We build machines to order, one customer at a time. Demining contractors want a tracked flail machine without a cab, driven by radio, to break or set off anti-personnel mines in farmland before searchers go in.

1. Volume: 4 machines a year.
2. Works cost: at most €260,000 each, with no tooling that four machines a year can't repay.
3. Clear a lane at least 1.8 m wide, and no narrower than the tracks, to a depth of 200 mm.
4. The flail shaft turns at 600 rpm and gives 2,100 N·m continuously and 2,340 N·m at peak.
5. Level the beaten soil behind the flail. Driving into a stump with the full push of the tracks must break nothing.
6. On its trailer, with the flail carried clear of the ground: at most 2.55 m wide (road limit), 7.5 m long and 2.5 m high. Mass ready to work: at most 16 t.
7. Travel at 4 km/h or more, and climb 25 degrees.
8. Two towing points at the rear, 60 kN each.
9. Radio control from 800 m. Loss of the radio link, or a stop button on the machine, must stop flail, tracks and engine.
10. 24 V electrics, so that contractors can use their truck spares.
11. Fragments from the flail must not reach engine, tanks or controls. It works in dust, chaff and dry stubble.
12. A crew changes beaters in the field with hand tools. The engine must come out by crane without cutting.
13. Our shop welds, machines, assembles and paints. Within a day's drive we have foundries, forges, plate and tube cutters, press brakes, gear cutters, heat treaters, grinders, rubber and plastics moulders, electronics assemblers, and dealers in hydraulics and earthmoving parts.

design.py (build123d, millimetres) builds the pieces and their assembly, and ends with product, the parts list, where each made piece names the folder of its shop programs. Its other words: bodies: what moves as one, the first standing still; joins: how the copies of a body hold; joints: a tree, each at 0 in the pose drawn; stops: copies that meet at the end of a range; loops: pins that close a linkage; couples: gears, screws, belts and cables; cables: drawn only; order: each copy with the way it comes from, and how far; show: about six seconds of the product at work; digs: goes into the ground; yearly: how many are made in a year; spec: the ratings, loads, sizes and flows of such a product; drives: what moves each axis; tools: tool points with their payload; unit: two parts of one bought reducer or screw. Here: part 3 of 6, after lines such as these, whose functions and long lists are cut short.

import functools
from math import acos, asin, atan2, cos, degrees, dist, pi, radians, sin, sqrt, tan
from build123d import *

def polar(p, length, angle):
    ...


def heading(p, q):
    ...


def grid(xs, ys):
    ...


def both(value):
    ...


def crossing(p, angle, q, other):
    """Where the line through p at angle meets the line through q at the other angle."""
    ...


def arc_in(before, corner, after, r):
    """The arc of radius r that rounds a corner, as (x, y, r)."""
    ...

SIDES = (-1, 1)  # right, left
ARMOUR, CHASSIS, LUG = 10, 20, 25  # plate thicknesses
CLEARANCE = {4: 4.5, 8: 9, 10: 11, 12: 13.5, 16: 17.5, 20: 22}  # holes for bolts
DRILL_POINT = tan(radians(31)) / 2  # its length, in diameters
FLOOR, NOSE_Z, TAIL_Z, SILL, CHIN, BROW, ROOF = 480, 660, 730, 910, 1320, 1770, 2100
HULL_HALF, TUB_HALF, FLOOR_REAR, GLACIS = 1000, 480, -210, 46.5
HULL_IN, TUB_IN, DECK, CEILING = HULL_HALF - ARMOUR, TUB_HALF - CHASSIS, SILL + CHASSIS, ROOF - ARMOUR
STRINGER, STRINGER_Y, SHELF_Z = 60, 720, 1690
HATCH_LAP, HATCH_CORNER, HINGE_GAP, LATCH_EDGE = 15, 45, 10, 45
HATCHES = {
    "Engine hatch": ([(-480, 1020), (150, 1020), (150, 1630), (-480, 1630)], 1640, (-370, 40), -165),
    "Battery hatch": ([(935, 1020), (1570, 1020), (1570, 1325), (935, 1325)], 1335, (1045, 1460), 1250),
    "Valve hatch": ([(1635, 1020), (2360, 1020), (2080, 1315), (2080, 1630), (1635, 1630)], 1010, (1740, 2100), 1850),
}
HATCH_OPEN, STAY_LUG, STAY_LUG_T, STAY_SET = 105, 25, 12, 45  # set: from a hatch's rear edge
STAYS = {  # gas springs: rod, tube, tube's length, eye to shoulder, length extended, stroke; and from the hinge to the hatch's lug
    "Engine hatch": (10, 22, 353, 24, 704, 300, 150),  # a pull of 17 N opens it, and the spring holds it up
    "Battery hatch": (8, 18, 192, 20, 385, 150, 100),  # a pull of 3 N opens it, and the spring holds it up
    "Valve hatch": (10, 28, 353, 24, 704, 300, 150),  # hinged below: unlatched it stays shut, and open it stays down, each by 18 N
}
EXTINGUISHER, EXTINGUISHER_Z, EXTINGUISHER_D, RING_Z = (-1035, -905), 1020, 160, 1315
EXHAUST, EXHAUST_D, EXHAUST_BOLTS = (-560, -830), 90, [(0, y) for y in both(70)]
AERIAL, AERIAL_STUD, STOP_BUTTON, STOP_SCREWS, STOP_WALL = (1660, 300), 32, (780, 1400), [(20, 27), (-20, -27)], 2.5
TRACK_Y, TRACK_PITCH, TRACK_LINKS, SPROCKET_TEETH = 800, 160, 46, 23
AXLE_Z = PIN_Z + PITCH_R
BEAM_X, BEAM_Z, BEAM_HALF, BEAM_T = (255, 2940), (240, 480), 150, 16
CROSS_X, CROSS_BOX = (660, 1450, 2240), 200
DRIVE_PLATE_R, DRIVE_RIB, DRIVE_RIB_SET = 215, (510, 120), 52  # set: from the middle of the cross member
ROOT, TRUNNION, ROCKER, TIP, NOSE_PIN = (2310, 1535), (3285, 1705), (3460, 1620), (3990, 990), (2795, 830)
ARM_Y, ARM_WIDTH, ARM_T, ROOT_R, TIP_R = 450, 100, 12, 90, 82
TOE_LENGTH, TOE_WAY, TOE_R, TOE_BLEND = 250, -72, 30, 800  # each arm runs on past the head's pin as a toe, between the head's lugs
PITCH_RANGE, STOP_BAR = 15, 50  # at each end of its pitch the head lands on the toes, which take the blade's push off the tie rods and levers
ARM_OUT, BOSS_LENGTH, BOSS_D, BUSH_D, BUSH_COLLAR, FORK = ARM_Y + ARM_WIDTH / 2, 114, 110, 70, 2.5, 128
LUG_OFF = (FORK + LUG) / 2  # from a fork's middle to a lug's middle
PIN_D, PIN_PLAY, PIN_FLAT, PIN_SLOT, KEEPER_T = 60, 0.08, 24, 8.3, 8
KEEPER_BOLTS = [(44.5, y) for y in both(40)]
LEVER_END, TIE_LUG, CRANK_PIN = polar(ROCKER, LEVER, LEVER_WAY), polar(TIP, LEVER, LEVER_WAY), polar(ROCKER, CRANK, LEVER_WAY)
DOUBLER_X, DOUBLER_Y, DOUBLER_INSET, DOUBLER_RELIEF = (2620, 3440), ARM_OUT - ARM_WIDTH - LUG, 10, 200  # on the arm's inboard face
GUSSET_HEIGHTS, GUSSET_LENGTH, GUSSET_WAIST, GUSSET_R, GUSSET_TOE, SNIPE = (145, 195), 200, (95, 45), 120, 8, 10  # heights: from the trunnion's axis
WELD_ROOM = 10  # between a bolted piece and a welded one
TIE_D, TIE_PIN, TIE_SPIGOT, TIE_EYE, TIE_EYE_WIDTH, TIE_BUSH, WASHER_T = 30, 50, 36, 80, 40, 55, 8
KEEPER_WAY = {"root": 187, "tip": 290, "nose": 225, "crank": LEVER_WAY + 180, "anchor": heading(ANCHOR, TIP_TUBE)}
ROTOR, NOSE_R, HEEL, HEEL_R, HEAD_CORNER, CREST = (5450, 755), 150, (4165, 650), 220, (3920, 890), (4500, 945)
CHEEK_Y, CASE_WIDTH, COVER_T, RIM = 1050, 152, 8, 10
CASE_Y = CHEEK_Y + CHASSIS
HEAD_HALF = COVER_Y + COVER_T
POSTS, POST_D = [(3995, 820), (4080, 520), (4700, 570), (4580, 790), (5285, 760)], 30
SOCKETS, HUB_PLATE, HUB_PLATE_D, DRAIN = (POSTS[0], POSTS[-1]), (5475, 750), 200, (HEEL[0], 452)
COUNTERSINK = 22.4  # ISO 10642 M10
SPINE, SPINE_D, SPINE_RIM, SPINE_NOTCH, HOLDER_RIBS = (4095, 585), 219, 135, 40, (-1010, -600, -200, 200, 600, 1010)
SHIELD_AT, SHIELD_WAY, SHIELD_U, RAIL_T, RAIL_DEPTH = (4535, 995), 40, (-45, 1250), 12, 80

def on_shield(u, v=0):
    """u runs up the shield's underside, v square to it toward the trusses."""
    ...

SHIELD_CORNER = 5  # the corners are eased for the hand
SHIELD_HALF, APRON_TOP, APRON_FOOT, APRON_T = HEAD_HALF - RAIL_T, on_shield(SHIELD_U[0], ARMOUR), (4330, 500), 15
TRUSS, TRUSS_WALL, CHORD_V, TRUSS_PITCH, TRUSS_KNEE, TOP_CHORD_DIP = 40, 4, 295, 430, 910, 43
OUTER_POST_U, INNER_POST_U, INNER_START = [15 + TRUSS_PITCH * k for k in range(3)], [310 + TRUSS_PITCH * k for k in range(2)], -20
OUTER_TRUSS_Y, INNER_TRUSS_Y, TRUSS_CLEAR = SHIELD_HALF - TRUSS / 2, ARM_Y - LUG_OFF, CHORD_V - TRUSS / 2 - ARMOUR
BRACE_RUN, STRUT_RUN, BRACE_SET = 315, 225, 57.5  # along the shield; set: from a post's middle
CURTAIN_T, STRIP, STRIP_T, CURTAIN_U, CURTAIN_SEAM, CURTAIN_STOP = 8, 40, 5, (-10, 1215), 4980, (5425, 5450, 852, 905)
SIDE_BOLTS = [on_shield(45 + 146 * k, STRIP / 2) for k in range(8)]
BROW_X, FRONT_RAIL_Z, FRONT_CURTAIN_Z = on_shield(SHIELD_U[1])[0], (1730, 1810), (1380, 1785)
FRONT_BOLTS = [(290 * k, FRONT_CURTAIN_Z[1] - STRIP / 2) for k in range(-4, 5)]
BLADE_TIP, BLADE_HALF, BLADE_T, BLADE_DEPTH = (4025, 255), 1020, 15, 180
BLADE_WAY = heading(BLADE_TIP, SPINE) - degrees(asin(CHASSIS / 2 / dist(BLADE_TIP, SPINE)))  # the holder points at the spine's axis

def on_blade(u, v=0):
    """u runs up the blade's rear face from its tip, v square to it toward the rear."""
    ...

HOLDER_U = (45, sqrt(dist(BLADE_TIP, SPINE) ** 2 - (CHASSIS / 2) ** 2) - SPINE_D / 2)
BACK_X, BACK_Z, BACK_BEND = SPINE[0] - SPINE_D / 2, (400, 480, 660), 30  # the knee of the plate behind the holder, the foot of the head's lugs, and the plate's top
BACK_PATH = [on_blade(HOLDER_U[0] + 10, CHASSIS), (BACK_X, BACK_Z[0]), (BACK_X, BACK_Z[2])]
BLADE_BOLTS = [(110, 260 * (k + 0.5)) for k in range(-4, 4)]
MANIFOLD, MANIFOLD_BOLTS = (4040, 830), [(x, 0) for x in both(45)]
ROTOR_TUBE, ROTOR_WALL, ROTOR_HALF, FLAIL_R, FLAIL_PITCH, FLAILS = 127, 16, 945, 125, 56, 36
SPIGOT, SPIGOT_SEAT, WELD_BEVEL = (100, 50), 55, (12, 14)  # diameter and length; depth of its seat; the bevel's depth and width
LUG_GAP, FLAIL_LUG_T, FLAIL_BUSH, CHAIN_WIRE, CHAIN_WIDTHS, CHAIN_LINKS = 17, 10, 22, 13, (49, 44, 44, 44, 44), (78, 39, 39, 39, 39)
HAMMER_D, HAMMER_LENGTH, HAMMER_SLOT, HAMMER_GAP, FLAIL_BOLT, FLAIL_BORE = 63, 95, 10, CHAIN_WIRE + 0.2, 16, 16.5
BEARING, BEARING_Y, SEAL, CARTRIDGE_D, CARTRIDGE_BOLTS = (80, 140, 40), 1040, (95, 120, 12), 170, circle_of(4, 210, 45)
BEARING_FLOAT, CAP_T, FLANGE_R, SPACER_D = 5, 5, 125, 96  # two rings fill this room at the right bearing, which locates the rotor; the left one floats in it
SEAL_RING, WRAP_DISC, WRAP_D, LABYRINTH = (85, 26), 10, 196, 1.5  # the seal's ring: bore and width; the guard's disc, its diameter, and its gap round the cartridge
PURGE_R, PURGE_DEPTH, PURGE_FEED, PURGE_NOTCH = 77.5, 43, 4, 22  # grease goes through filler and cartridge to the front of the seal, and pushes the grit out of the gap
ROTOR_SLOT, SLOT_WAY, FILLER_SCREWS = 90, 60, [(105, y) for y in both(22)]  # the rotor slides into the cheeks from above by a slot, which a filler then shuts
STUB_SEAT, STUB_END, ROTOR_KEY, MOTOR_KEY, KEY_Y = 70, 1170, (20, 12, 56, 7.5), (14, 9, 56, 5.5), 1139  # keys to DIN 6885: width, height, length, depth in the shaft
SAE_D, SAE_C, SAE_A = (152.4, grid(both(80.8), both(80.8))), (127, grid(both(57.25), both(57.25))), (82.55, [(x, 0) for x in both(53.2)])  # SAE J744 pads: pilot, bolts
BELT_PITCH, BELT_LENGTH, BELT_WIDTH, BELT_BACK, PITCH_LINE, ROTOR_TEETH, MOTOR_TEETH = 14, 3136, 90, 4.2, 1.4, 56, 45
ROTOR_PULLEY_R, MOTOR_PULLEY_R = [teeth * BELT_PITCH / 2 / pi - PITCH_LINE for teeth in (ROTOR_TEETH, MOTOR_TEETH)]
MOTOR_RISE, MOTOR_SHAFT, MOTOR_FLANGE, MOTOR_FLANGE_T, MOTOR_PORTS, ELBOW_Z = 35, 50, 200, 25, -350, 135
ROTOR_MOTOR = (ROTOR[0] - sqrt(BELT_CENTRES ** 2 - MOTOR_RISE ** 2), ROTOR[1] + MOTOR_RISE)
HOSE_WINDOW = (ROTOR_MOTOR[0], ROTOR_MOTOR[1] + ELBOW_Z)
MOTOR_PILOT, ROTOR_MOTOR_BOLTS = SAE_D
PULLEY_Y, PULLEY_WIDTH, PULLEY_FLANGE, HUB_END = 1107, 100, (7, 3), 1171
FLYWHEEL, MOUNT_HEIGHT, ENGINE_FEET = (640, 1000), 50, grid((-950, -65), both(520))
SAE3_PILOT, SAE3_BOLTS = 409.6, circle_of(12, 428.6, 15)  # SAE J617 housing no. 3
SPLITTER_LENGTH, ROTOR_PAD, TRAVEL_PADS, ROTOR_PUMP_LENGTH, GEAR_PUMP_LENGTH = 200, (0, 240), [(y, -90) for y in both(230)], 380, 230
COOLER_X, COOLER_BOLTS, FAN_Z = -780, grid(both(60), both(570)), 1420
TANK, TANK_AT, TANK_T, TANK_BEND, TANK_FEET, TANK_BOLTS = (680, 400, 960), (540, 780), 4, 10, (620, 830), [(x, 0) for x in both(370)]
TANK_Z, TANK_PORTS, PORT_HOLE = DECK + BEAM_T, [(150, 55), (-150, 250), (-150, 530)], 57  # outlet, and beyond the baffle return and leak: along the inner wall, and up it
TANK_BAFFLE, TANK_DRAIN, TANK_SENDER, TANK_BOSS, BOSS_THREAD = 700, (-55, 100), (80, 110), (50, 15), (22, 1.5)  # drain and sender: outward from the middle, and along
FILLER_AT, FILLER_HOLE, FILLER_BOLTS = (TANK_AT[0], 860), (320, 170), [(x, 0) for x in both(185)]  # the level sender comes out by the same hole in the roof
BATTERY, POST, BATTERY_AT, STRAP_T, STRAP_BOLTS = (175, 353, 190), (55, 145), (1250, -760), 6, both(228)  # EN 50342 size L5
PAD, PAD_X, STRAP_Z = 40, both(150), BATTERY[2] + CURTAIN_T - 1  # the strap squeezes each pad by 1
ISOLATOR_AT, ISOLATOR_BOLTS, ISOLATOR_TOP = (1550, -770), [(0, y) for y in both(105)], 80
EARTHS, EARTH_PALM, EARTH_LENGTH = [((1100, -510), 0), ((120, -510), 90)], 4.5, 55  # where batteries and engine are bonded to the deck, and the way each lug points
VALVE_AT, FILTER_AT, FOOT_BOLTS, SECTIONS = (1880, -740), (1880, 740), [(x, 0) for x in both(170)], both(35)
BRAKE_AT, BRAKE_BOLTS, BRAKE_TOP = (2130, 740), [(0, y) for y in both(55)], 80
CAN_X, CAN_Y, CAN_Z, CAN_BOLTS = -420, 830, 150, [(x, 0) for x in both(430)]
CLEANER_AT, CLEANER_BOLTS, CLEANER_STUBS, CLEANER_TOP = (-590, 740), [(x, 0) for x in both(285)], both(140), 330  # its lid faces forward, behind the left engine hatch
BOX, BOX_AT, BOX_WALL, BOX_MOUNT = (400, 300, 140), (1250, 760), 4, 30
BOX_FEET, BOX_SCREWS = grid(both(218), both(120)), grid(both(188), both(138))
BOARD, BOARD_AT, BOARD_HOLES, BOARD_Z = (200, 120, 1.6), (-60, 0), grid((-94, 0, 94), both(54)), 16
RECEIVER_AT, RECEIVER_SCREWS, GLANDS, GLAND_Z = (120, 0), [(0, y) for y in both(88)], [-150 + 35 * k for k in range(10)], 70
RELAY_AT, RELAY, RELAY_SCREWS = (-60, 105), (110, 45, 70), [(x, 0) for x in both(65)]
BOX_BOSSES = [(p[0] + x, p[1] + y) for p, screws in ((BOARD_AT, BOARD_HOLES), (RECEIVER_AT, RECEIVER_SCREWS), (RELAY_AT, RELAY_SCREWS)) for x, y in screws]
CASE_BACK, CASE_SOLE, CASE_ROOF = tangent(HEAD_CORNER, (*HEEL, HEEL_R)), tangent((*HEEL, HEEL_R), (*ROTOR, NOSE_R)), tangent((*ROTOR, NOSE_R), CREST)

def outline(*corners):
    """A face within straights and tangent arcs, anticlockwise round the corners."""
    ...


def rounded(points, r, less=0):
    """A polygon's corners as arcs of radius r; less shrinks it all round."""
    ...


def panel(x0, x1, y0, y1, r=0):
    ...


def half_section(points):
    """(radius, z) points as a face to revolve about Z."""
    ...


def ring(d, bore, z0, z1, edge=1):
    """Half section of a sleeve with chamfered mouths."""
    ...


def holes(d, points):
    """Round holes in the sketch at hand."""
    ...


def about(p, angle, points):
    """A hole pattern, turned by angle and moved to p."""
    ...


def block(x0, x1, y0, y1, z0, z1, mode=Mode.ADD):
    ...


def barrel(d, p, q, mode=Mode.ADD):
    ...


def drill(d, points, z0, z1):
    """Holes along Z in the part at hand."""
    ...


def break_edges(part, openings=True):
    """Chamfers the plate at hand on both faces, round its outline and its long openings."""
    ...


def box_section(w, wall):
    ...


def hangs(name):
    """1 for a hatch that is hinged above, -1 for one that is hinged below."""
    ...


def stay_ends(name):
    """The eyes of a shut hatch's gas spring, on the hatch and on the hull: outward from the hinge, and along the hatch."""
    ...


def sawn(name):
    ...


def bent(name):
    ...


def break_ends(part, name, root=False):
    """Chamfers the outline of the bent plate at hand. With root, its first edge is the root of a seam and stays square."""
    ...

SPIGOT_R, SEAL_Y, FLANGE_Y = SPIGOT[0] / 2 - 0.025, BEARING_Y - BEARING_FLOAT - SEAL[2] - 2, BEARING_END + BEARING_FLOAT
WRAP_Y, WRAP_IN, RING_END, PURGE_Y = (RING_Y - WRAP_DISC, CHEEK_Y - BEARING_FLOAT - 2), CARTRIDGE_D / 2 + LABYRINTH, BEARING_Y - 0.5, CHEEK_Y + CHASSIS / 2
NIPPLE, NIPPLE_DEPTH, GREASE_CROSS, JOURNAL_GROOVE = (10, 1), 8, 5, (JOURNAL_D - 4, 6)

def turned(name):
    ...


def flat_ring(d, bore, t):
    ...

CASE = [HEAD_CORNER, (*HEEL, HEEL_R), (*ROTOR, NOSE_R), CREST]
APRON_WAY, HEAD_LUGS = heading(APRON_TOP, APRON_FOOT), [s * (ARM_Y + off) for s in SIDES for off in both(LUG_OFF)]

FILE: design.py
NOSE_ARC = (heading(ROTOR, CASE_SOLE[1]), SLOT_WAY - 18)  # welded to cheek and skid, it reaches round to the rotor's slot
CAP_ARC = (NOSE_ARC[1] + 0.5, heading(ROTOR, CASE_ROOF[0]))  # the rest of the rim comes off with the slot's filler


def nose_rim(arc, width):
    with BuildPart() as part:
        revolve(half_section([(NOSE_R - RIM, -width / 2), (NOSE_R, -width / 2), (NOSE_R, width / 2), (NOSE_R - RIM, width / 2)]), Axis.Z, arc[1] - arc[0])
    return part.part


def make_case_nose():
    return nose_rim(NOSE_ARC, CASE_WIDTH)


def make_nose_cap():
    return nose_rim(CAP_ARC, CASE_WIDTH - 1)


def case_cover(face):
    with BuildPart() as part:
        extrude(outline(*CASE), COVER_T)
        with Locations(*[Location((*p, COVER_T * face), (180 * (1 - face), 0, 0)) for p in POSTS]):
            CounterSinkHole(CLEARANCE[10] / 2, COUNTERSINK / 2, counter_sink_angle=90)
        break_edges(part)
    return part.part


def make_right_cover():
    return case_cover(1)


def make_left_cover():
    return case_cover(0)


def make_cover_post():
    return turned("cover_post")


def make_cover_socket():
    return sawn("cover_socket")  # two of them hang a cover on its posts while its screws are out


def make_hub_plate():
    with BuildPart() as part:  # a wear plate on the cover's nose
        with BuildSketch():
            Circle(HUB_PLATE_D / 2)
        extrude(amount=STRIP_T)
    return part.part


def make_curtain_stop():
    with BuildPart() as part:
        extrude(panel(*CURTAIN_STOP, 3), ARMOUR)
    return part.part


def make_spine_tube():
    return sawn("spine_tube")


def pitch_stop(end):
    """The middle and the angle of the block that lies flat on a toe's flank with the head pitched right down (end = -1) or right up (1)."""
    toe_way = TOE_WAY - end * PITCH_RANGE
    flank = toe_way + end * degrees(asin((TIP_R - TOE_R) / TOE_LENGTH))
    return *about(polar(TIP, TOE_LENGTH, toe_way), flank, [(-STOP_BAR / 2, -end * (TOE_R + STOP_BAR / 2))]), flank


def make_pitch_stop():
    with BuildPart() as part:  # square bar, welded all round to both lugs of a fork
        Box(STOP_BAR, STOP_BAR, FORK)
    return part.part


def head_lug(top, pins):
    with BuildPart() as part:
        with BuildSketch():
            add(outline((*TIP, 95), (*pitch_stop(1)[0], STOP_BAR), (BACK_X, BACK_Z[2] + 2 * WELD_ROOM), (BACK_X, BACK_Z[1]), (*SPINE, SPINE_RIM),
                        polar(APRON_FOOT, -10, APRON_WAY), APRON_TOP, on_shield(INNER_START, ARMOUR), *top))
            holes(SPINE_D + 0.3, [SPINE])
            add(panel(BACK_X - BLADE_T, SPINE[0], SPINE[1] - SPINE_NOTCH, SPINE[1] + SPINE_NOTCH), mode=Mode.SUBTRACT)
            holes(150, [HOSE_WINDOW])
            for d, points in pins:
                holes(d, points)
        extrude(amount=LUG)
        break_edges(part)
    return part.part


def make_outer_head_lug():
    return head_lug([(*TIE_LUG, 58), (4185, 1125)], [(PIN_D, [TIP]), (TIE_SPIGOT, [TIE_LUG])])


def make_inner_head_lug():
    return head_lug([on_shield(INNER_START, CHORD_V + TRUSS / 2 + 6)], [(PIN_D, [TIP]), (12, about(TIP, KEEPER_WAY["tip"], KEEPER_BOLTS) + about(MANIFOLD, 0, MANIFOLD_BOLTS))])


def make_shield():
    with BuildPart() as part:
        extrude(panel(*SHIELD_U, *both(SHIELD_HALF), SHIELD_CORNER), ARMOUR)
        break_edges(part)
    return part.part


def make_apron():
    with BuildPart() as part:
        extrude(panel(ARMOUR * sin(radians(APRON_WAY + 180 - SHIELD_WAY)), dist(APRON_TOP, APRON_FOOT), *both(CHEEK_Y)), APRON_T)
        break_edges(part)
    return part.part


def make_blade_holder():
    notch = HOLDER_U[1] + SPINE_D / 2 - SPINE_RIM
    with BuildPart() as part:  # drawn in u and y; with the back, the ribs and the spine it makes a closed wedge
        with BuildSketch():
            add(panel(*HOLDER_U, *both(BLADE_HALF)))
            with Locations(*[(notch, y) for y in HEAD_LUGS]):
                Rectangle(SPINE_RIM, LUG + 1, align=(Align.MIN, Align.CENTER), mode=Mode.SUBTRACT)
            holes(16, BLADE_BOLTS)
        extrude(amount=CHASSIS)
        break_edges(part)
    return part.part


def make_holder_rib():
    (foot, knee, _), top, corner = BACK_PATH, SPINE[1] - SPINE_NOTCH, on_blade(HOLDER_U[1], CHASSIS)
    with BuildPart() as part:  # with the head's lugs, it hands the blade's twist to the spine
        with BuildSketch():
            add(outline(polar(foot, 3 * SNIPE, BLADE_WAY), polar(corner, 2 * SNIPE, BLADE_WAY), (SPINE[0], top), (BACK_X, top), arc_in((BACK_X, top), knee, foot, BACK_BEND),
                        polar(foot, 3 * SNIPE, heading(foot, knee))))
            holes(SPINE_D, [SPINE])
            holes(2 * SNIPE, [corner])
        extrude(amount=CHASSIS)
    return part.part


def make_blade_back():
    with BuildPart() as part:
        add(bent("blade_back"))
        break_ends(part, "blade_back", root=True)
    return part.part


def make_blade():
    with BuildPart() as part:  # drawn in u and y; the soil presses it onto its holder
        with BuildSketch():
            add(panel(0, BLADE_DEPTH, *both(BLADE_HALF)))
            holes(CLEARANCE[16], BLADE_BOLTS)
        extrude(amount=BLADE_T)
    return part.part


def make_side_rail():
    with BuildPart() as part:
        with BuildSketch():
            add(outline(on_shield(SHIELD_U[0]), on_shield(SHIELD_U[1]), (BROW_X, FRONT_RAIL_Z[1]), on_shield(SHIELD_U[1] - 85, RAIL_DEPTH), on_shield(SHIELD_U[0], RAIL_DEPTH)))
            holes(10, SIDE_BOLTS)
        extrude(amount=RAIL_T)
        break_edges(part)
    return part.part


def make_front_rail():
    with BuildPart() as part:  # drawn in y and z
        with BuildSketch():
            add(panel(*both(HEAD_HALF), *FRONT_RAIL_Z))
            holes(10, FRONT_BOLTS)
        extrude(amount=RAIL_T)
        break_edges(part)
    return part.part


def curtain_sheet(x0, x1):
    with BuildPart() as part:
        with BuildSketch():
            add(outline((4515, 905), (5420, 845), on_shield(CURTAIN_U[1]), on_shield(CURTAIN_U[1] - 20, STRIP), on_shield(CURTAIN_U[0], STRIP)))
            add(panel(x0, x1, 0, ROOF), mode=Mode.INTERSECT)
            holes(CLEARANCE[10], [p for p in SIDE_BOLTS if x0 < p[0] < x1])
        extrude(amount=CURTAIN_T)
    return part.part


def make_side_curtain():
    return curtain_sheet(CURTAIN_SEAM + 1, BROW_X)


def make_rear_curtain():
    return curtain_sheet(HEEL[0], CURTAIN_SEAM - 1)


def make_side_strip():
    with BuildPart() as part:
        with BuildSketch():
            add(outline(on_shield(CURTAIN_U[0]), on_shield(CURTAIN_U[1]), on_shield(CURTAIN_U[1] - 20, STRIP), on_shield(CURTAIN_U[0], STRIP)))
            holes(CLEARANCE[10], SIDE_BOLTS)
        extrude(amount=STRIP_T)
        break_edges(part)
    return part.part


def make_front_curtain():
    with BuildPart() as part:  # drawn in y and z
        with BuildSketch():
            add(panel(*both(HEAD_HALF), *FRONT_CURTAIN_Z, 10))
            holes(CLEARANCE[10], FRONT_BOLTS)
        extrude(amount=CURTAIN_T)
    return part.part


def make_front_strip():
    with BuildPart() as part:  # drawn in y and z
        with BuildSketch():
            add(panel(*both(HEAD_HALF - 20), FRONT_CURTAIN_Z[1] - STRIP, FRONT_CURTAIN_Z[1], 5))
            holes(CLEARANCE[10], FRONT_BOLTS)
        extrude(amount=STRIP_T)
        break_edges(part)
    return part.part


def web_member(run):
    """A sloping member between shield and chord: length, and the mitres of its ends."""
    mitre = degrees(atan2(run, TRUSS_CLEAR))
    return sqrt(run ** 2 + TRUSS_CLEAR ** 2), -mitre, -mitre


CHORD_FOOT = crossing(on_shield(0, CHORD_V), SHIELD_WAY, HEAD_CORNER, heading(HEAD_CORNER, CREST))
CHORD_KNEE = on_shield(TRUSS_KNEE, CHORD_V)
MITRED = {  # length along Z, mitre at its start, mitre at its end; X is the member's upper side
    "outer_chord": (dist(CHORD_FOOT, CHORD_KNEE), SHIELD_WAY - heading(HEAD_CORNER, CREST) - 90, TOP_CHORD_DIP / 2),
    "inner_chord": (TRUSS_KNEE - INNER_START, 0, TOP_CHORD_DIP / 2),
    "top_chord": ((CHORD_V - ARMOUR) / sin(radians(TOP_CHORD_DIP)), -TOP_CHORD_DIP / 2, 90 - TOP_CHORD_DIP),
    "truss_brace": web_member(BRACE_RUN),
    "truss_strut": web_member(STRUT_RUN),
}


def mitred(name):
    length, start, end = MITRED[name]
    with BuildPart() as part:
        extrude(box_section(TRUSS, TRUSS_WALL), length + TRUSS, both=True)
        split(bisect_by=Plane((0, 0, 0), z_dir=(-sin(radians(start)), 0, cos(radians(start)))), keep=Keep.TOP)
        split(bisect_by=Plane((0, 0, length), z_dir=(-sin(radians(end)), 0, cos(radians(end)))), keep=Keep.BOTTOM)
    return part.part


def make_outer_chord():
    return mitred("outer_chord")


def make_inner_chord():
    return mitred("inner_chord")


def make_top_chord():
    return mitred("top_chord")


def make_truss_brace():
    return mitred("truss_brace")


def make_truss_strut():
    return mitred("truss_strut")


def make_truss_post():
    return sawn("truss_post")


# ---------------------------------------------------------------- rotor pieces but for the chains
def make_rotor_tube():
    r, floor = SPIGOT[0] / 2, ROTOR_HALF - SPIGOT_SEAT
    with BuildPart() as part:
        add(sawn("rotor_tube"))
        for s in SIDES:
            revolve(half_section([(0, s * ROTOR_HALF), (r, s * ROTOR_HALF), (r, s * floor), (0, s * (floor - r * tan(radians(31))))]), Axis.Z, mode=Mode.SUBTRACT)
    return part.part


def keyseat(d, key, middle):
    """Cuts a keyseat along Z into the +X side of the shaft at hand."""
    width, _, length, depth = key
    with BuildSketch(Plane((d / 2 - depth, 0, middle), x_dir=(0, 0, 1), z_dir=(1, 0, 0))) as slot:
        SlotOverall(length, width)
    extrude(slot.sketch, depth + 1, mode=Mode.SUBTRACT)


def make_rotor_stub():
    with BuildPart() as part:
        add(turned("rotor_stub"))
        keyseat(STUB_SEAT, ROTOR_KEY, KEY_Y)
    return part.part


def key(width, height, length, _depth):
    with BuildPart() as part:
        with BuildSketch(Plane((0, 0, 0), x_dir=(0, 0, 1), z_dir=(1, 0, 0))):
            SlotOverall(length, width)
        extrude(amount=height)
    return part.part


def make_rotor_key():
    return key(*ROTOR_KEY)


def make_motor_key():
    return key(*MOTOR_KEY)


def keyway_top(bore, key):
    return bore / 2 - key[3] + key[1] + 0.3


def pulley(r, bore, key, flange):
    """A toothed pulley with its taper bush; the teeth of pulleys and belt are not drawn"""
    end, t = PULLEY_Y + PULLEY_WIDTH, PULLEY_FLANGE[1]
    rim = [(r + flange, PULLEY_Y), (r + flange, PULLEY_Y + t), (r, PULLEY_Y + t), (r, end - t), (r + flange, end - t), (r + flange, end)] if flange else [(r, PULLEY_Y), (r, end)]
    with BuildPart() as part:
        revolve(half_section([(bore / 2, PULLEY_Y), *rim, (r - 22, end), (r - 22, HUB_END), (bore / 2, HUB_END)]), Axis.Z)
        block(0, keyway_top(bore, key), *both(key[0] / 2), PULLEY_Y, HUB_END, Mode.SUBTRACT)
    return part.part


def make_rotor_pulley():
    return pulley(ROTOR_PULLEY_R, STUB_SEAT, ROTOR_KEY, 0)


def make_motor_pulley():
    return pulley(MOTOR_PULLEY_R, MOTOR_SHAFT, MOTOR_KEY, PULLEY_FLANGE[0])


def make_drive_belt():
    with BuildPart() as part:
        with BuildSketch():
            add(outline((*ROTOR_MOTOR, MOTOR_PULLEY_R + BELT_BACK), (*ROTOR, ROTOR_PULLEY_R + BELT_BACK)))
            add(outline((*ROTOR_MOTOR, MOTOR_PULLEY_R), (*ROTOR, ROTOR_PULLEY_R)), mode=Mode.SUBTRACT)
        extrude(amount=BELT_WIDTH / 2, both=True)
    return part.part


def make_bearing_cartridge():
    with BuildPart() as part:
        add(turned("bearing_cartridge"))
        drill(CLEARANCE[16], CARTRIDGE_BOLTS, CASE_Y, FLANGE_Y)
        drill(CLEARANCE[10], FILLER_SCREWS, CASE_Y, FLANGE_Y)
        with BuildSketch(Plane.XZ):
            end, wall = SEAL_Y + PURGE_DEPTH, PURGE_R + GREASE_CROSS / 2
            Polygon((PURGE_R, SEAL_Y), (wall, SEAL_Y), (wall, end), (PURGE_R, end + GREASE_CROSS * DRILL_POINT), align=None)
        revolve(axis=Axis((PURGE_R, 0, 0), (0, 0, 1)), mode=Mode.SUBTRACT)
        barrel(PURGE_FEED, (PURGE_R, 0, PURGE_Y), (CARTRIDGE_D / 2, 0, PURGE_Y), Mode.SUBTRACT)
    return part.part


def make_wrap_guard():
    return turned("wrap_guard")  # it turns with the rotor and reaches over the cartridge's nose, so that neither soil nor wire gets to the seal


def make_seal_ring():
    return flat_ring(SEAL[0], *SEAL_RING)  # the lip runs on it, and it is changed with the seal


def make_bearing_cap():
    with BuildPart() as part:  # it runs close round the spacer, and shuts the bearing in
        with BuildSketch():
            Circle(FLANGE_R)
            holes(SPACER_D + 2, [(0, 0)])
            holes(CLEARANCE[16], CARTRIDGE_BOLTS)
            holes(CLEARANCE[10], FILLER_SCREWS)
        extrude(amount=CAP_T)
    return part.part


def make_bearing_spacer():
    return turned("bearing_spacer")


def make_locating_ring():
    return flat_ring(BEARING[1] - 0.1, BEARING[1] - 10, BEARING_FLOAT)

def make_bearing_inner_ring():
    bore, _, width = BEARING
    with BuildPart() as part:
        revolve(half_section([(bore / 2, 0), (49, 0), (49, 6), (60, 6), (60, width - 6), (49, width - 6), (49, width), (bore / 2, width)]), Axis.Z)
    return part.part


def make_bearing_outer_ring():
    _, d, width = BEARING
    with BuildPart() as part:
        revolve(half_section([(d / 2, 0), (d / 2, width), (52, width), (52, width - 5.95), (60.03, width - 5.95), (60.03, 5.95), (52, 5.95), (52, 0)]), Axis.Z)
    return part.part


def make_shaft_seal():
    bore, d, width = SEAL
    with BuildPart() as part:  # DIN 3760
        revolve(half_section([(bore / 2, 0), (d / 2, 0), (d / 2, width), (d / 2 - 3, width), (d / 2 - 3, 3), (bore / 2 + 3, 3), (bore / 2 + 3, width - 3),
                              (bore / 2, width - 3)]), Axis.Z)
    return part.part


def make_rotor_motor():
    with BuildPart() as part:  # the flange's face at z = 0, the bent body toward +X
        with BuildSketch():
            RectangleRounded(MOTOR_FLANGE, MOTOR_FLANGE, 19)
        extrude(amount=-MOTOR_FLANGE_T)
        barrel(MOTOR_PILOT, (0, 0, 18), (0, 0, -140))
        barrel(140, (0, 0, -115), (115, 0, -252))
        with Locations(Location((128, 0, -268), (0, -40, 0))):
            Box(130, 150, 60)
        for y in both(35):
            barrel(40, (ELBOW_Z, y, -270), (ELBOW_Z, y, MOTOR_PORTS))  # elbows
        barrel(26, (80, 0, -230), (80, 0, MOTOR_PORTS))
        barrel(16, (185, 0, -250), (185, 0, MOTOR_PORTS))  # speed pickup
        drill(CLEARANCE[20], ROTOR_MOTOR_BOLTS, -MOTOR_FLANGE_T, 0)
        revolve(half_section([(0, -100.1), (50.1, -100.1), (50.1, -39.9), (27.55, -39.9), (27.55, 18), (0, 18)]), Axis.Z, mode=Mode.SUBTRACT)
    return part.part


def make_rotor_motor_shaft():
    shoulder, end = PULLEY_Y - CHEEK_Y, STUB_END - CHEEK_Y
    with BuildPart() as part:
        revolve(half_section([(0, -100), (50, -100), (50, -40), (27.5, -40), (27.5, shoulder), (MOTOR_SHAFT / 2 - 0.01, shoulder), (MOTOR_SHAFT / 2 - 0.01, end - 1),
                              (MOTOR_SHAFT / 2 - 1, end), (0, end)]), Axis.Z)
        drill(16, [(0, 0)], end - 30, end)
        keyseat(MOTOR_SHAFT, MOTOR_KEY, KEY_Y - CHEEK_Y)
    return part.part


def make_flail_lug():
    with BuildPart() as part:
        with BuildSketch():
            add(outline((40, -35), (FLAIL_R, 0, 27), (40, 35)))
            holes(ROTOR_TUBE, [(0, 0)])
            holes(FLAIL_BOLT + 0.5, [(FLAIL_R, 0)])
        extrude(amount=FLAIL_LUG_T)
    return part.part


def make_flail_bush():
    return turned("flail_bush")  # the bolt clamps it between the lugs, and the chain swings on it


def chain_link(length, width):
    """A link that hangs from the inside of its upper end."""
    r = (width - CHAIN_WIRE) / 2
    top, bottom = CHAIN_WIRE / 2 - r, r - CHAIN_WIRE / 2 - length
    with BuildPart() as part:
        with BuildLine(Plane.XZ):
            Line((r, bottom), (r, top))
            CenterArc((0, top), r, 0, 180)
            Line((-r, top), (-r, bottom))
            CenterArc((0, bottom), r, 180, 180)
        with BuildSketch(Plane.XY.offset(bottom)):
            with Locations((r, 0)):
                Circle(CHAIN_WIRE / 2)
        sweep()
    return part.part


def make_flail_chain():
    with BuildPart() as part:  # it hangs from its bush, which lies on the Y axis
        for k, sizes in enumerate(zip(CHAIN_LINKS, CHAIN_WIDTHS)):
            link = chain_link(*sizes)
            with Locations(Location((0, 0, FLAIL_BUSH / 2 + 0.05 - sum(CHAIN_LINKS[:k]) - 0.4 * k), (0, 0, 90 * k))):
                add(link)
    return part.part


def make_hammer():
    with BuildPart() as part:
        add(turned("hammer"))
        block(-30, 30, *both(HAMMER_GAP / 2), -HAMMER_SLOT, 0, Mode.SUBTRACT)  # the chain's last link is welded in here
    return part.part


def make_manifold():
    with BuildPart() as part:  # it shares the oil between the two rotor motors
        block(-65, 65, -60, 60, 0, 130)
        drill(CLEARANCE[12], MANIFOLD_BOLTS, 0, 130)
    return part.part


# ---------------------------------------------------------------- power pack and controls
def make_engine():
    fan = FAN_Z - FLYWHEEL[1]
    with BuildPart() as part:  # the flywheel housing's face at the origin, the fan toward -X
        with BuildSketch(Plane.YZ.offset(-1080)):
            add(outline(*rounded([(-130, -370), (130, -370), (140, -160), (190, -120), (190, 60), (140, 200), (140, 480), (105, 490), (95, 580), (-95, 580), (-105, 490),
                                  (-140, 480), (-140, 200), (-190, 60), (-190, -120), (-140, -160)], 8)))
        extrude(amount=950)
        barrel(470, (-140, 0, 0), (0, 0, 0))
        for x, y in ENGINE_FEET:
            block(x - 45, x + 45, 0, y * 1.05, -20, 0)
            block(x - 10, x + 10, 0, y * 0.88, 0, 60)
        barrel(80, (-1020, -175, 400), (-190, -175, 400))  # exhaust manifold
        barrel(190, (-640, -260, 470), (-560, -260, 470))  # turbocharger
        barrel(90, (-720, -260, 470), (-420, -260, 470))
        barrel(170, (-530, -260, 470), (-460, -260, 470))
        block(-1000, -220, 130, 215, 370, 460)  # inlet manifold
        barrel(150, (-1090, 250, 170), (-900, 250, 170))  # alternator
        block(-1060, -1020, 130, 250, 150, 190)
        barrel(110, (-400, 235, -90), (-135, 235, -90))  # starter
        block(-780, -520, 135, 200, 190, 340)  # engine controller
        barrel(100, (-760, -230, 60), (-760, -230, 260))  # oil filter
        block(-800, -720, -230, -130, 240, 280)
        barrel(220, (-1140, 0, 0), (-1080, 0, 0))
        barrel(130, (-1270, 0, fan), (-1080, 0, fan))
        for k in range(7):
            with Locations(Location((-1240, 0, fan), (360 * k / 7, 0, 0)) * Location((0, 0, 200), (0, 0, 20))):
                Box(5, 120, 300)
        barrel(SAE3_PILOT, (-8, 0, 0), (0, 0, 0), Mode.SUBTRACT)
        for y, z in SAE3_BOLTS:
            barrel(10, (-22, y, z), (0, y, z), Mode.SUBTRACT)
        drill(CLEARANCE[16], [(x, y) for x, y in ENGINE_FEET], -20, 0)
    return part.part


def rubber_mount(d, height, thread, depth):
    with BuildPart() as part:  # a stud below, a tapped hole above
        revolve(half_section([(0, -CHASSIS), (thread / 2, -CHASSIS), (thread / 2, 0), (d / 2, 0), (d / 2, 3), (0.44 * d, height / 2), (d / 2, height - 3), (d / 2, height),
                              (thread / 2, height), (thread / 2, height - depth), (0, height - depth)]), Axis.Z)
    return part.part


def make_engine_mount():
    return rubber_mount(100, MOUNT_HEIGHT, 16, 24)


def make_box_mount():
    return rubber_mount(30, BOX_MOUNT, 8, 8)


def make_pump_splitter():
    with BuildPart() as part:  # along Z from the flywheel housing; X is the machine's y
        revolve(half_section([(0, -6), (SAE3_PILOT / 2 - 0.05, -6), (SAE3_PILOT / 2 - 0.05, 0), (228, 0), (228, 14), (185, 14), (165, 85), (0, 85)]), Axis.Z)
        with BuildSketch(Plane.XY.offset(85)):
            add(outline((*TRAVEL_PADS[0], 135), (*TRAVEL_PADS[1], 135), (*ROTOR_PAD, 150)))
        extrude(amount=SPLITTER_LENGTH - 85)
        drill(CLEARANCE[10], SAE3_BOLTS, 0, 14)
        for pad, (pilot, bolts), thread in ((ROTOR_PAD, SAE_D, 20), *[(p, SAE_C, 12) for p in TRAVEL_PADS]):
            drill(pilot, [pad], SPLITTER_LENGTH - 14, SPLITTER_LENGTH)
            drill(thread, about(pad, 0, bolts), SPLITTER_LENGTH - 35, SPLITTER_LENGTH)
    return part.part


def piston_pump(pad, thread, size, length):
    pilot, bolts = pad
    with BuildPart() as part:
        barrel(pilot - 0.1, (0, 0, -12), (0, 0, 110))
        with BuildSketch():
            RectangleRounded(*[2 * bolts[-1][0] + 3 * thread] * 2, 1.5 * thread)
            holes(CLEARANCE[thread], bolts)
        extrude(amount=20)
        with BuildSketch(Plane.XY.offset(110)):
            RectangleRounded(size, size, 35)
        extrude(amount=length - 110)
        block(-45, 45, size / 2, size / 2 + 50, 130, 220)  # swash plate control and its two solenoids
        barrel(40, (-105, size / 2 + 28, 175), (105, size / 2 + 28, 175))
    return part.part


def make_travel_pump():
    return piston_pump(SAE_C, 12, 190, 300)


def make_rotor_pump():
    with BuildPart() as part:
        add(piston_pump(SAE_D, 20, 240, ROTOR_PUMP_LENGTH))
        drill(SAE_A[0], [(0, 0)], ROTOR_PUMP_LENGTH - 8, ROTOR_PUMP_LENGTH)
        drill(10, SAE_A[1], ROTOR_PUMP_LENGTH - 22, ROTOR_PUMP_LENGTH)
    return part.part


def make_gear_pump():
    with BuildPart() as part:
        barrel(SAE_A[0] - 0.1, (0, 0, -6), (0, 0, 0))
        with BuildSketch():
            add(outline((*SAE_A[1][0], 13), (0, 0, 48), (*SAE_A[1][1], 13), (0, 0, 48)))
            holes(CLEARANCE[10], SAE_A[1])
        extrude(amount=14)
        with BuildSketch(Plane.XY.offset(14)):
            RectangleRounded(80, 130, 20)
        extrude(amount=GEAR_PUMP_LENGTH - 14)
    return part.part


def make_cooler_pack():
    fan = FAN_Z - DECK
    with BuildPart() as part:  # water, charge air and oil cores in one frame, with the fan's cowl
        block(-90, 90, -530, 530, 12, 1000)
        for s in SIDES:
            block(-90, 90, s * 470, s * 595, 0, 12)
        with Locations(*[(-90, y, fan) for y in (-345, 0, 345)]):
            Box(30, 315, 860, mode=Mode.SUBTRACT)
        barrel(780, (90, 0, fan), (200, 0, fan))
        barrel(750, (90, 0, fan), (200, 0, fan), Mode.SUBTRACT)
        drill(CLEARANCE[12], COOLER_BOLTS, 0, 12)
    return part.part


def can(d, length, bolts):
    """A drum along X on a foot rail."""
    with BuildPart() as part:
        barrel(d, (-length / 2, 0, CAN_Z), (length / 2, 0, CAN_Z))
        fillet(part.edges().filter_by(GeomType.CIRCLE), 25)
        block(bolts[0][0] - 25, bolts[1][0] + 25, -40, 40, 0, 10)
        for x in both(length / 3):
            barrel(d + 6, (x - 15, 0, CAN_Z), (x + 15, 0, CAN_Z))
            block(x - 15, x + 15, -40, 40, 10, 50)
        drill(CLEARANCE[10], bolts, 0, 10)
    return part.part


SILENCER_INLET = [(40, *polar((0, CAN_Z + 30), run, -36)) for run in (0, 190)]  # it slopes down toward the turbocharger


def make_silencer():
    x = EXHAUST[0] - CAN_X
    with BuildPart() as part:
        add(can(250, 780, CAN_BOLTS))
        barrel(EXHAUST_D, (x, 0, CAN_Z), (x, 0, ROOF - 80 - SHELF_Z - ARMOUR))
        barrel(EXHAUST_D + 4, *SILENCER_INLET)
    return part.part


def make_air_cleaner():
    with BuildPart() as part:
        add(can(260, 520, CLEANER_BOLTS))
        for x in CLEANER_STUBS:  # inlet and outlet
            barrel(100, (x, 0, CAN_Z), (x, 0, CLEANER_TOP))
        barrel(266, (215, 0, CAN_Z), (235, 0, CAN_Z))  # the lid's rim
    return part.part


def make_spark_arrester():
    with BuildPart() as part:
        with BuildSketch():
            add(outline((*EXHAUST_BOLTS[0], 16), (0, 0, 58), (*EXHAUST_BOLTS[1], 16), (0, 0, 58)))
            holes(CLEARANCE[10], EXHAUST_BOLTS)
        extrude(amount=5)
        barrel(EXHAUST_D + 2, (0, 0, -80), (0, 0, 54))
        with Locations((0, 0, 54)):
            Sphere(EXHAUST_D / 2 + 2)
        barrel(EXHAUST_D, (0, 0, 54), (-160, 0, 54))
        barrel(96, (-160, 0, 54), (-385, 0, 54))
        for x in (-160, -10):  # clamp bands
            barrel(102, (x - 12, 0, 54), (x + 12, 0, 54))
        barrel(86, (-200, 0, 54), (-385, 0, 54), Mode.SUBTRACT)
    return part.part


def make_tank_shell():
    with BuildPart() as part:
        add(bent("tank_shell"))
        for x, z in TANK_PORTS:
            barrel(PORT_HOLE, (-TANK[1] / 2, z, x), (TANK_T - TANK[1] / 2, z, x), Mode.SUBTRACT)
        barrel(30, (TANK_DRAIN[0], 0, TANK_DRAIN[1]), (TANK_DRAIN[0], TANK_T, TANK_DRAIN[1]), Mode.SUBTRACT)
    return part.part


def make_tank_end():
    half, r = TANK[1] / 2, TANK_BEND + TANK_T
    with BuildPart() as part:
        extrude(outline((-half, TANK[2]), (r - half, r, r), (half, 0), (half - r, TANK[2] - r, r)), TANK_T)
    return part.part


def make_tank_top():
    x = FILLER_AT[1] - TANK_AT[1]
    with BuildPart() as part:
        add(bent("tank_top"))
        barrel(80, (x, TANK[2] - TANK_T, 0), (x, TANK[2], 0), Mode.SUBTRACT)
        barrel(30, (TANK_SENDER[0], TANK[2] - TANK_T, TANK_SENDER[1]), (TANK_SENDER[0], TANK[2], TANK_SENDER[1]), Mode.SUBTRACT)
    return part.part


def make_tank_baffle():
    half, cut = TANK[1] / 2 - TANK_T, 70
    with BuildPart() as part:  # it stills the surge and parts the return from the outlet; the tank drains through its cut corners
        extrude(outline((cut - half, TANK_T), (half - cut, TANK_T), (half, cut), (half, TANK_BAFFLE), (-half, TANK_BAFFLE), (-half, cut)), TANK_T)
    return part.part


def make_tank_boss():
    return flat_ring(TANK_BOSS[0], BOSS_THREAD[0], TANK_BOSS[1])


def make_drain_plug():
    with BuildPart() as part:  # DIN 908
        revolve(half_section([(0, -12), (BOSS_THREAD[0] / 2, -12), (BOSS_THREAD[0] / 2, 0), (13.5, 0), (13.5, 4), (0, 4)]), Axis.Z)
        with BuildSketch(Plane.XY.offset(4)):
            RegularPolygon(5, 6, major_radius=False)
        extrude(amount=-7.5, mode=Mode.SUBTRACT)
    return part.part


def make_level_sender():
    with BuildPart() as part:
        add(hexagon(32, 20))
        barrel(BOSS_THREAD[0], (0, 0, 0), (0, 0, -12))
        barrel(16, (0, 0, 0), (0, 0, -900))
    return part.part


def make_tank_foot():
    with BuildPart() as part:
        with BuildSketch():
            RectangleRounded(2 * TANK_BOLTS[1][0] + 50, 60, 5)
            holes(CLEARANCE[12], TANK_BOLTS)
        extrude(amount=BEAM_T)
    return part.part


def tank_port(bore):
    with BuildPart() as part:  # its pipe thread is drawn plain
        revolve(half_section(ring(72, bore, 0, 25)), Axis.Z)
    return part.part


def make_fuel_port():
    return tank_port(18.6)  # G 1/2


def make_oil_port():
    return tank_port(56.7)  # G 2


def make_filler():
    with BuildPart() as part:
        revolve(half_section([(0, -TANK_T), (39.8, -TANK_T), (39.8, 0), (44, 0), (44, 30), (52, 30), (52, 55), (46, 62), (0, 62)]), Axis.Z)
    return part.part


def make_battery():
    with BuildPart() as part:
        Box(*BATTERY, align=(Align.CENTER, Align.CENTER, Align.MIN))
        for x, y in grid(POST[:1], both(POST[1])):
            block(x - 35, x + 35, y - 35, y + 35, BATTERY[2] - 22, BATTERY[2], Mode.SUBTRACT)
            barrel(18, (x, y, BATTERY[2] - 22), (x, y, BATTERY[2] - 2))
    return part.part


def make_battery_tray():
    with BuildPart() as part:
        with BuildSketch():
            RectangleRounded(2 * BATTERY[0] + 24, BATTERY[1] + 40, 5)
            Rectangle(2 * BATTERY[0] + 1, BATTERY[1] + 1, mode=Mode.SUBTRACT)
        extrude(amount=ARMOUR)
    return part.part


def make_battery_strap():
    with BuildPart() as part:
        add(bent("battery_strap"))
        for x in STRAP_BOLTS:
            barrel(CLEARANCE[12], (x, 0, 0), (x, STRAP_T, 0), Mode.SUBTRACT)
    return part.part


def make_battery_pad():
    with BuildPart() as part:
        extrude(panel(*both(PAD / 2), *both(PAD / 2), 3), CURTAIN_T)
    return part.part


def make_isolator():
    with BuildPart() as part:
        block(-18, 18, -120, 120, 0, 4)
        block(-35, 35, -85, 85, 0, ISOLATOR_TOP)
        barrel(44, (0, -55, ISOLATOR_TOP), (0, -55, ISOLATOR_TOP + 20))
        block(-6, 6, -85, -25, ISOLATOR_TOP + 20, ISOLATOR_TOP + 45)  # its handle
        drill(CLEARANCE[8], ISOLATOR_BOLTS, 0, 4)
    return part.part


def make_earth_lug():
    with BuildPart() as part:  # DIN 46235; the deck is bare under it, and painted over afterwards
        with BuildSketch():
            add(outline((0, 0, 12), (24, -8), (24, 8)))
            holes(13, [(0, 0)])
        extrude(amount=EARTH_PALM)
        barrel(16.5, (20, 0, 8.5), (EARTH_LENGTH, 0, 8.5))
    return part.part


def make_valve_block():
    with BuildPart() as part:  # inlet, lift and pitch sections
        block(-195, 195, -40, 40, 0, 12)
        block(-140, 80, -70, 70, 12, 130)
        for x in SECTIONS:
            barrel(45, (x, -145, 70), (x, 145, 70))
        drill(CLEARANCE[12], FOOT_BOLTS, 0, 12)
    return part.part


def make_brake_valve():
    with BuildPart() as part:
        block(-40, 40, -70, 70, 0, 8)
        block(-40, 40, -35, 35, 0, BRAKE_TOP)
        barrel(45, (40, 0, 45), (105, 0, 45))  # its coil
        drill(CLEARANCE[8], BRAKE_BOLTS, 0, 8)
    return part.part


def make_oil_filter():
    with BuildPart() as part:
        block(-195, 195, -40, 40, 0, 12)
        block(-80, 80, -70, 70, 12, 100)
        revolve(half_section([(0, 100), (62, 100), (62, 340), (40, 365), (0, 365)]), Axis.Z)
        drill(CLEARANCE[12], FOOT_BOLTS, 0, 12)
    return part.part


def make_control_box():
    length, width, height = BOX
    with BuildPart() as part:
        with BuildSketch():
            RectangleRounded(length, width, 12)
        extrude(amount=height)
        with BuildSketch(Plane.XY.offset(BOX_WALL)):
            RectangleRounded(length - 2 * BOX_WALL, width - 2 * BOX_WALL, 8)
            with Locations(*BOX_SCREWS):
                Rectangle(20, 20, mode=Mode.SUBTRACT)
        extrude(amount=height, mode=Mode.SUBTRACT)
        for x, y in BOX_FEET:
            block(x - 20, x + 20, y - 16, y + 16, 0, BOX_WALL)
        for x, y in BOX_BOSSES:
            barrel(9, (x, y, BOX_WALL), (x, y, BOARD_Z))
        for x in GLANDS:
            barrel(26, (x, -width / 2, GLAND_Z), (x, -width / 2 - 20, GLAND_Z))
            barrel(15, (x, BOX_WALL - width / 2, GLAND_Z), (x, -width / 2 - 20, GLAND_Z), Mode.SUBTRACT)
        drill(4, BOX_BOSSES, BOX_WALL, BOARD_Z)
        drill(4, BOX_SCREWS, height - 12, height)
        drill(CLEARANCE[8], BOX_FEET, 0, BOX_WALL)
    return part.part


def make_control_box_lid():
    with BuildPart() as part:
        with BuildSketch():
            RectangleRounded(*BOX[:2], 12)
            holes(CLEARANCE[4], BOX_SCREWS)
        extrude(amount=3)
    return part.part


def make_driver_board():
    with BuildPart() as part:
        with BuildSketch():
            Rectangle(*BOARD[:2])
            holes(4.3, BOARD_HOLES)
        extrude(amount=BOARD[2])
    return part.part


def make_radio_receiver():
    with BuildPart() as part:
        block(-25, 25, -98, 98, 0, 3)
        block(-50, 50, -78, 78, 0, 55)
        drill(CLEARANCE[4], RECEIVER_SCREWS, 0, 3)
    return part.part


def make_safety_relay():
    with BuildPart() as part:
        block(-72, 72, -10, 10, 0, 3)
        Box(*RELAY, align=(Align.CENTER, Align.CENTER, Align.MIN))
        drill(CLEARANCE[4], RELAY_SCREWS, 0, 3)
    return part.part


def make_aerial():
    with BuildPart() as part:
        revolve(half_section([(0, -AERIAL_STUD), (8, -AERIAL_STUD), (8, 0), (45, 0), (45, 12), (25, 40), (0, 45)]), Axis.Z)
    return part.part


def stop_box(z0, z1, room):
    with BuildPart() as part:
        with BuildSketch(Plane.XY.offset(z0)):
            RectangleRounded(68, 68, 5)
        extrude(amount=z1 - z0)
        block(*both(34 - STOP_WALL), *both(34 - STOP_WALL), *room, Mode.SUBTRACT)
    return part.part


def make_stop_box():
    with BuildPart() as part:
        add(stop_box(0, 27, (STOP_WALL, 27)))
        drill(CLEARANCE[4], STOP_SCREWS, 0, STOP_WALL)
        drill(6, [(0, 0)], 0, STOP_WALL)  # the cable comes in from behind the armour
    return part.part


def make_stop_lid():
    return stop_box(27, 53, (27, 53 - STOP_WALL))


def make_stop_button():
    with BuildPart() as part:
        revolve(half_section([(0, 53), (14.75, 53), (14.75, 64), (9, 64), (9, 73), (20, 73), (20, 83), (12, 91), (0, 92)]), Axis.Z)
    return part.part


# ---------------------------------------------------------------- fittings
def make_extinguisher():
    r = EXTINGUISHER_D / 2
    with BuildPart() as part:
        revolve(Plane.XZ * outline((0, 0), (r - 10, 10, 10), (r - 60, 335, 60), (16, 397), (16, 440), (0, 440)), Axis.Z)
        block(-12, 12, -20, 85, 440, 452)
    return part.part


def hinge_half(z0, z1):
    with BuildPart() as part:  # its weld ridge points along +X
        barrel(2 * HINGE_GAP - 0.4, (0, 0, z0), (0, 0, z1))
        block(0, HINGE_GAP, -7, 7, z0, z1)
    return part.part


def make_hinge_pin_half():
    with BuildPart() as part:
        add(hinge_half(-60, 0))
        barrel(12, (0, 0, 0), (0, 0, 30))
    return part.part


def make_hinge_socket_half():
    with BuildPart() as part:
        add(hinge_half(0.1, 60))
        drill(12.1, [(0, 0)], 0, 32)
    return part.part


def make_latch_housing():
    with BuildPart() as part:  # on the hatch's inner face, +Z inward
        revolve(half_section([(7.05, 0), (16, 0), (16, 9.8), (7.05, 9.8), (7.05, 6.1), (10.1, 6.1), (10.1, 2.9), (7.05, 2.9)]), Axis.Z)
    return part.part


def make_latch_tongue():
    with BuildPart() as part:
        barrel(14, (0, 0, -ARMOUR), (0, 0, ARMOUR))
        barrel(20, (0, 0, 3), (0, 0, 6))
        block(-4.5, 4.5, -4.5, 4.5, -ARMOUR - 8, -ARMOUR)  # for a square key
        with BuildSketch(Plane.XY.offset(ARMOUR)):
            add(outline((0, 0, 12), (36, 0, 9)))
        extrude(amount=5)
    return part.part


def stay_eye(x, neck):
    """A gas spring's flat eye at x, on the part at hand."""
    barrel(16, (x, 0, -5), (x, 0, 5))
    block(x, x + neck, -6.4, 6.4, -5, 5)
    drill(8.1, [(x, 0)], -5, 5)


def make_stay_tube(name):
    rod, tube, body, neck, *_ = STAYS[name]
    with BuildPart() as part:  # along X from its eye
        barrel(tube, (neck, 0, 0), (neck + body, 0, 0))
        barrel(rod + 0.2, (neck + 6, 0, 0), (neck + body, 0, 0), Mode.SUBTRACT)
        stay_eye(0, neck)
    return part.part


def make_stay_rod(name):
    rod, _, _, neck, length, stroke, _ = STAYS[name]
    shut = dist(*stay_ends(name))
    with BuildPart() as part:  # where it stands in its tube while the hatch is shut
        barrel(rod, (shut - length + neck + 8 + stroke, 0, 0), (shut - neck, 0, 0))
        stay_eye(shut, -neck)
    return part.part


HEXAGON = {8: (13, 5.3), 10: (16, 6.4), 12: (18, 7.5), 16: (24, 10), 20: (30, 12.5)}  # across flats, head height


def hexagon(flats, height):
    with BuildPart() as part:
        with BuildSketch():
            RegularPolygon(flats / 2, 6, major_radius=False)
        extrude(amount=height)
    return part.part


@functools.cache
def make_bolt(d, length):
    with BuildPart() as part:  # ISO 4017
        add(hexagon(*HEXAGON[d]))
        barrel(d, (0, 0, 0), (0, 0, -length))
    return part.part


def nut(d, flats, height, top=None):
    with BuildPart() as part:  # ISO 4032, or with a nylon collar up to top, ISO 10511
        add(hexagon(flats, height))
        if top:
            barrel(0.92 * flats, (0, 0, height), (0, 0, top))
        drill(d, [(0, 0)], 0, top or height)
    return part.part


def make_lock_nut():
    return nut(16, 24, 14.8, 19.6)


def make_stop_nut():
    return nut(4, 7, 3.2, 5)


def make_tension_nut():
    return nut(12, 18, 10.8)


def make_cover_screw():
    with BuildPart() as part:  # ISO 10642 M10x25
        revolve(half_section([(0, 0), (COUNTERSINK / 2, 0), (5, -6.2), (5, -25), (0, -25)]), Axis.Z)
        with BuildSketch():
            RegularPolygon(3, 6, major_radius=False)
        extrude(amount=-4, mode=Mode.SUBTRACT)
    return part.part


@functools.cache
def make_cap_screw(d, length):
    head, key = {4: (7, 3), 12: (18, 10)}[d]
    with BuildPart() as part:  # ISO 4762
        revolve(half_section([(0, d), (head / 2, d), (head / 2, 0), (d / 2, 0), (d / 2, -length), (0, -length)]), Axis.Z)
        with BuildSketch(Plane.XY.offset(d)):
            RegularPolygon(key / 2, 6, major_radius=False)
        extrude(amount=-0.6 * d, mode=Mode.SUBTRACT)
    return part.part


def make_stay_screw():
    with BuildPart() as part:  # ISO 7379 8 x 12, M6
        revolve(half_section([(0, 17.5), (6.5, 17.5), (6.5, 12), (4, 12), (4, 0), (2.3, 0), (2.3, -2.6), (3, -2.6), (3, -11), (0, -11)]), Axis.Z)
        with BuildSketch(Plane.XY.offset(17.5)):
            RegularPolygon(2, 6, major_radius=False)
        extrude(amount=-3.3, mode=Mode.SUBTRACT)
    return part.part


def make_grease_nipple():
    with BuildPart() as part:  # DIN 71412 A, M10 x 1
        add(hexagon(11, 3))
        revolve(half_section([(0, -5.5), (NIPPLE[0] / 2, -5.5), (NIPPLE[0] / 2, 0), (2.4, 3), (2.4, 6), (3.25, 7.5), (2, 10), (0, 10)]), Axis.Z)
    return part.part


# ---------------------------------------------------------------- places
def place(origin, x_dir, z_dir):
    return Plane(origin, x_dir=x_dir, z_dir=z_dir).location


def way(angle):
    """The direction at that angle above +X, in the machine's side view."""
    return cos(radians(angle)), 0, sin(radians(angle))


def at(p, y):
    return p[0], y, p[1]


def upright(y, t=0, p=(0, 0), angle=0):
    """A plate of thickness t that is drawn in the side view, with its middle at y."""
    return place(at(p, y + t / 2), way(angle), (0, -1, 0))


def axle(p, y, s, angle=0):
    """A round piece across the machine, its Z toward side s."""
    return place(at(p, y), way(angle), (0, s, 0))


def across(p, angle, y=0):
    """A plate across the machine, its X at that angle, its thickness to the left of it."""
    return place(at(p, y), way(angle), way(angle + 90))


def along(p, angle, y=0):
    """A member that runs from p at that angle."""
    return place(at(p, y), way(angle + 90), way(angle))


def facing(x, y=0, z=0, s=1):
    """A piece that is drawn in y and z, its Z forward (s = 1) or aft."""
    return place((x, y, z), (0, s, 0), (s, 0, 0))


def level(p, z, turn=0):
    return Location((*p, z), (0, 0, turn))


def outward(x, s, z, t):
    """A flat plate of thickness t on a track's middle line, its Y outward."""
    return place((x, s * TRACK_Y, z + t * (s < 0)), (1, 0, 0), (0, 0, s))


def screws(places, points, z, up=1):
    """Bolts at points of a piece's face at z, their heads toward its +Z (up = 1) or -Z."""
    return [p * Location((x, y, z), (90 - 90 * up, 0, 0)) for p in places for x, y in points]


def fork(y):
    return y - LUG_OFF, y + LUG_OFF


def drive_rib(s, e):
    """From the cross member, over (e = 1) or under the final drive's bolts."""
    start, hub = (CROSS_X[0] - CROSS_BOX / 2 - 3, FLOOR - CROSS_BOX / 2 + e * DRIVE_RIB_SET), (0, AXLE_Z)
    angle = heading(start, hub) - e * degrees(asin((DRIVE_PLATE_R - 10) / dist(start, hub)))
    return place(at(start, s * (TRACK_Y - BEAM_HALF - LUG)), way(angle), way(angle - 90 * s)) * Location((0, 0, -BEAM_T / 2))


def gusset_place(s, angle):
    return place(at(TRUNNION, s * DOUBLER_Y), way(angle), way(angle - 90 * s)) * Location((0, 0, -LUG / 2))


def stay_eyes(name, s):
    corners, hinge_z, *_ = HATCHES[name]
    return [(corners[0][0] + STAY_SET, s * (HULL_HALF + HINGE_GAP + u), hinge_z - hangs(name) * v) for u, v in stay_ends(name)]


def stay_places(name):
    return [place(p, Vector(q) - Vector(p), (1, 0, 0)) for p, q in [stay_eyes(name, s) for s in SIDES]]
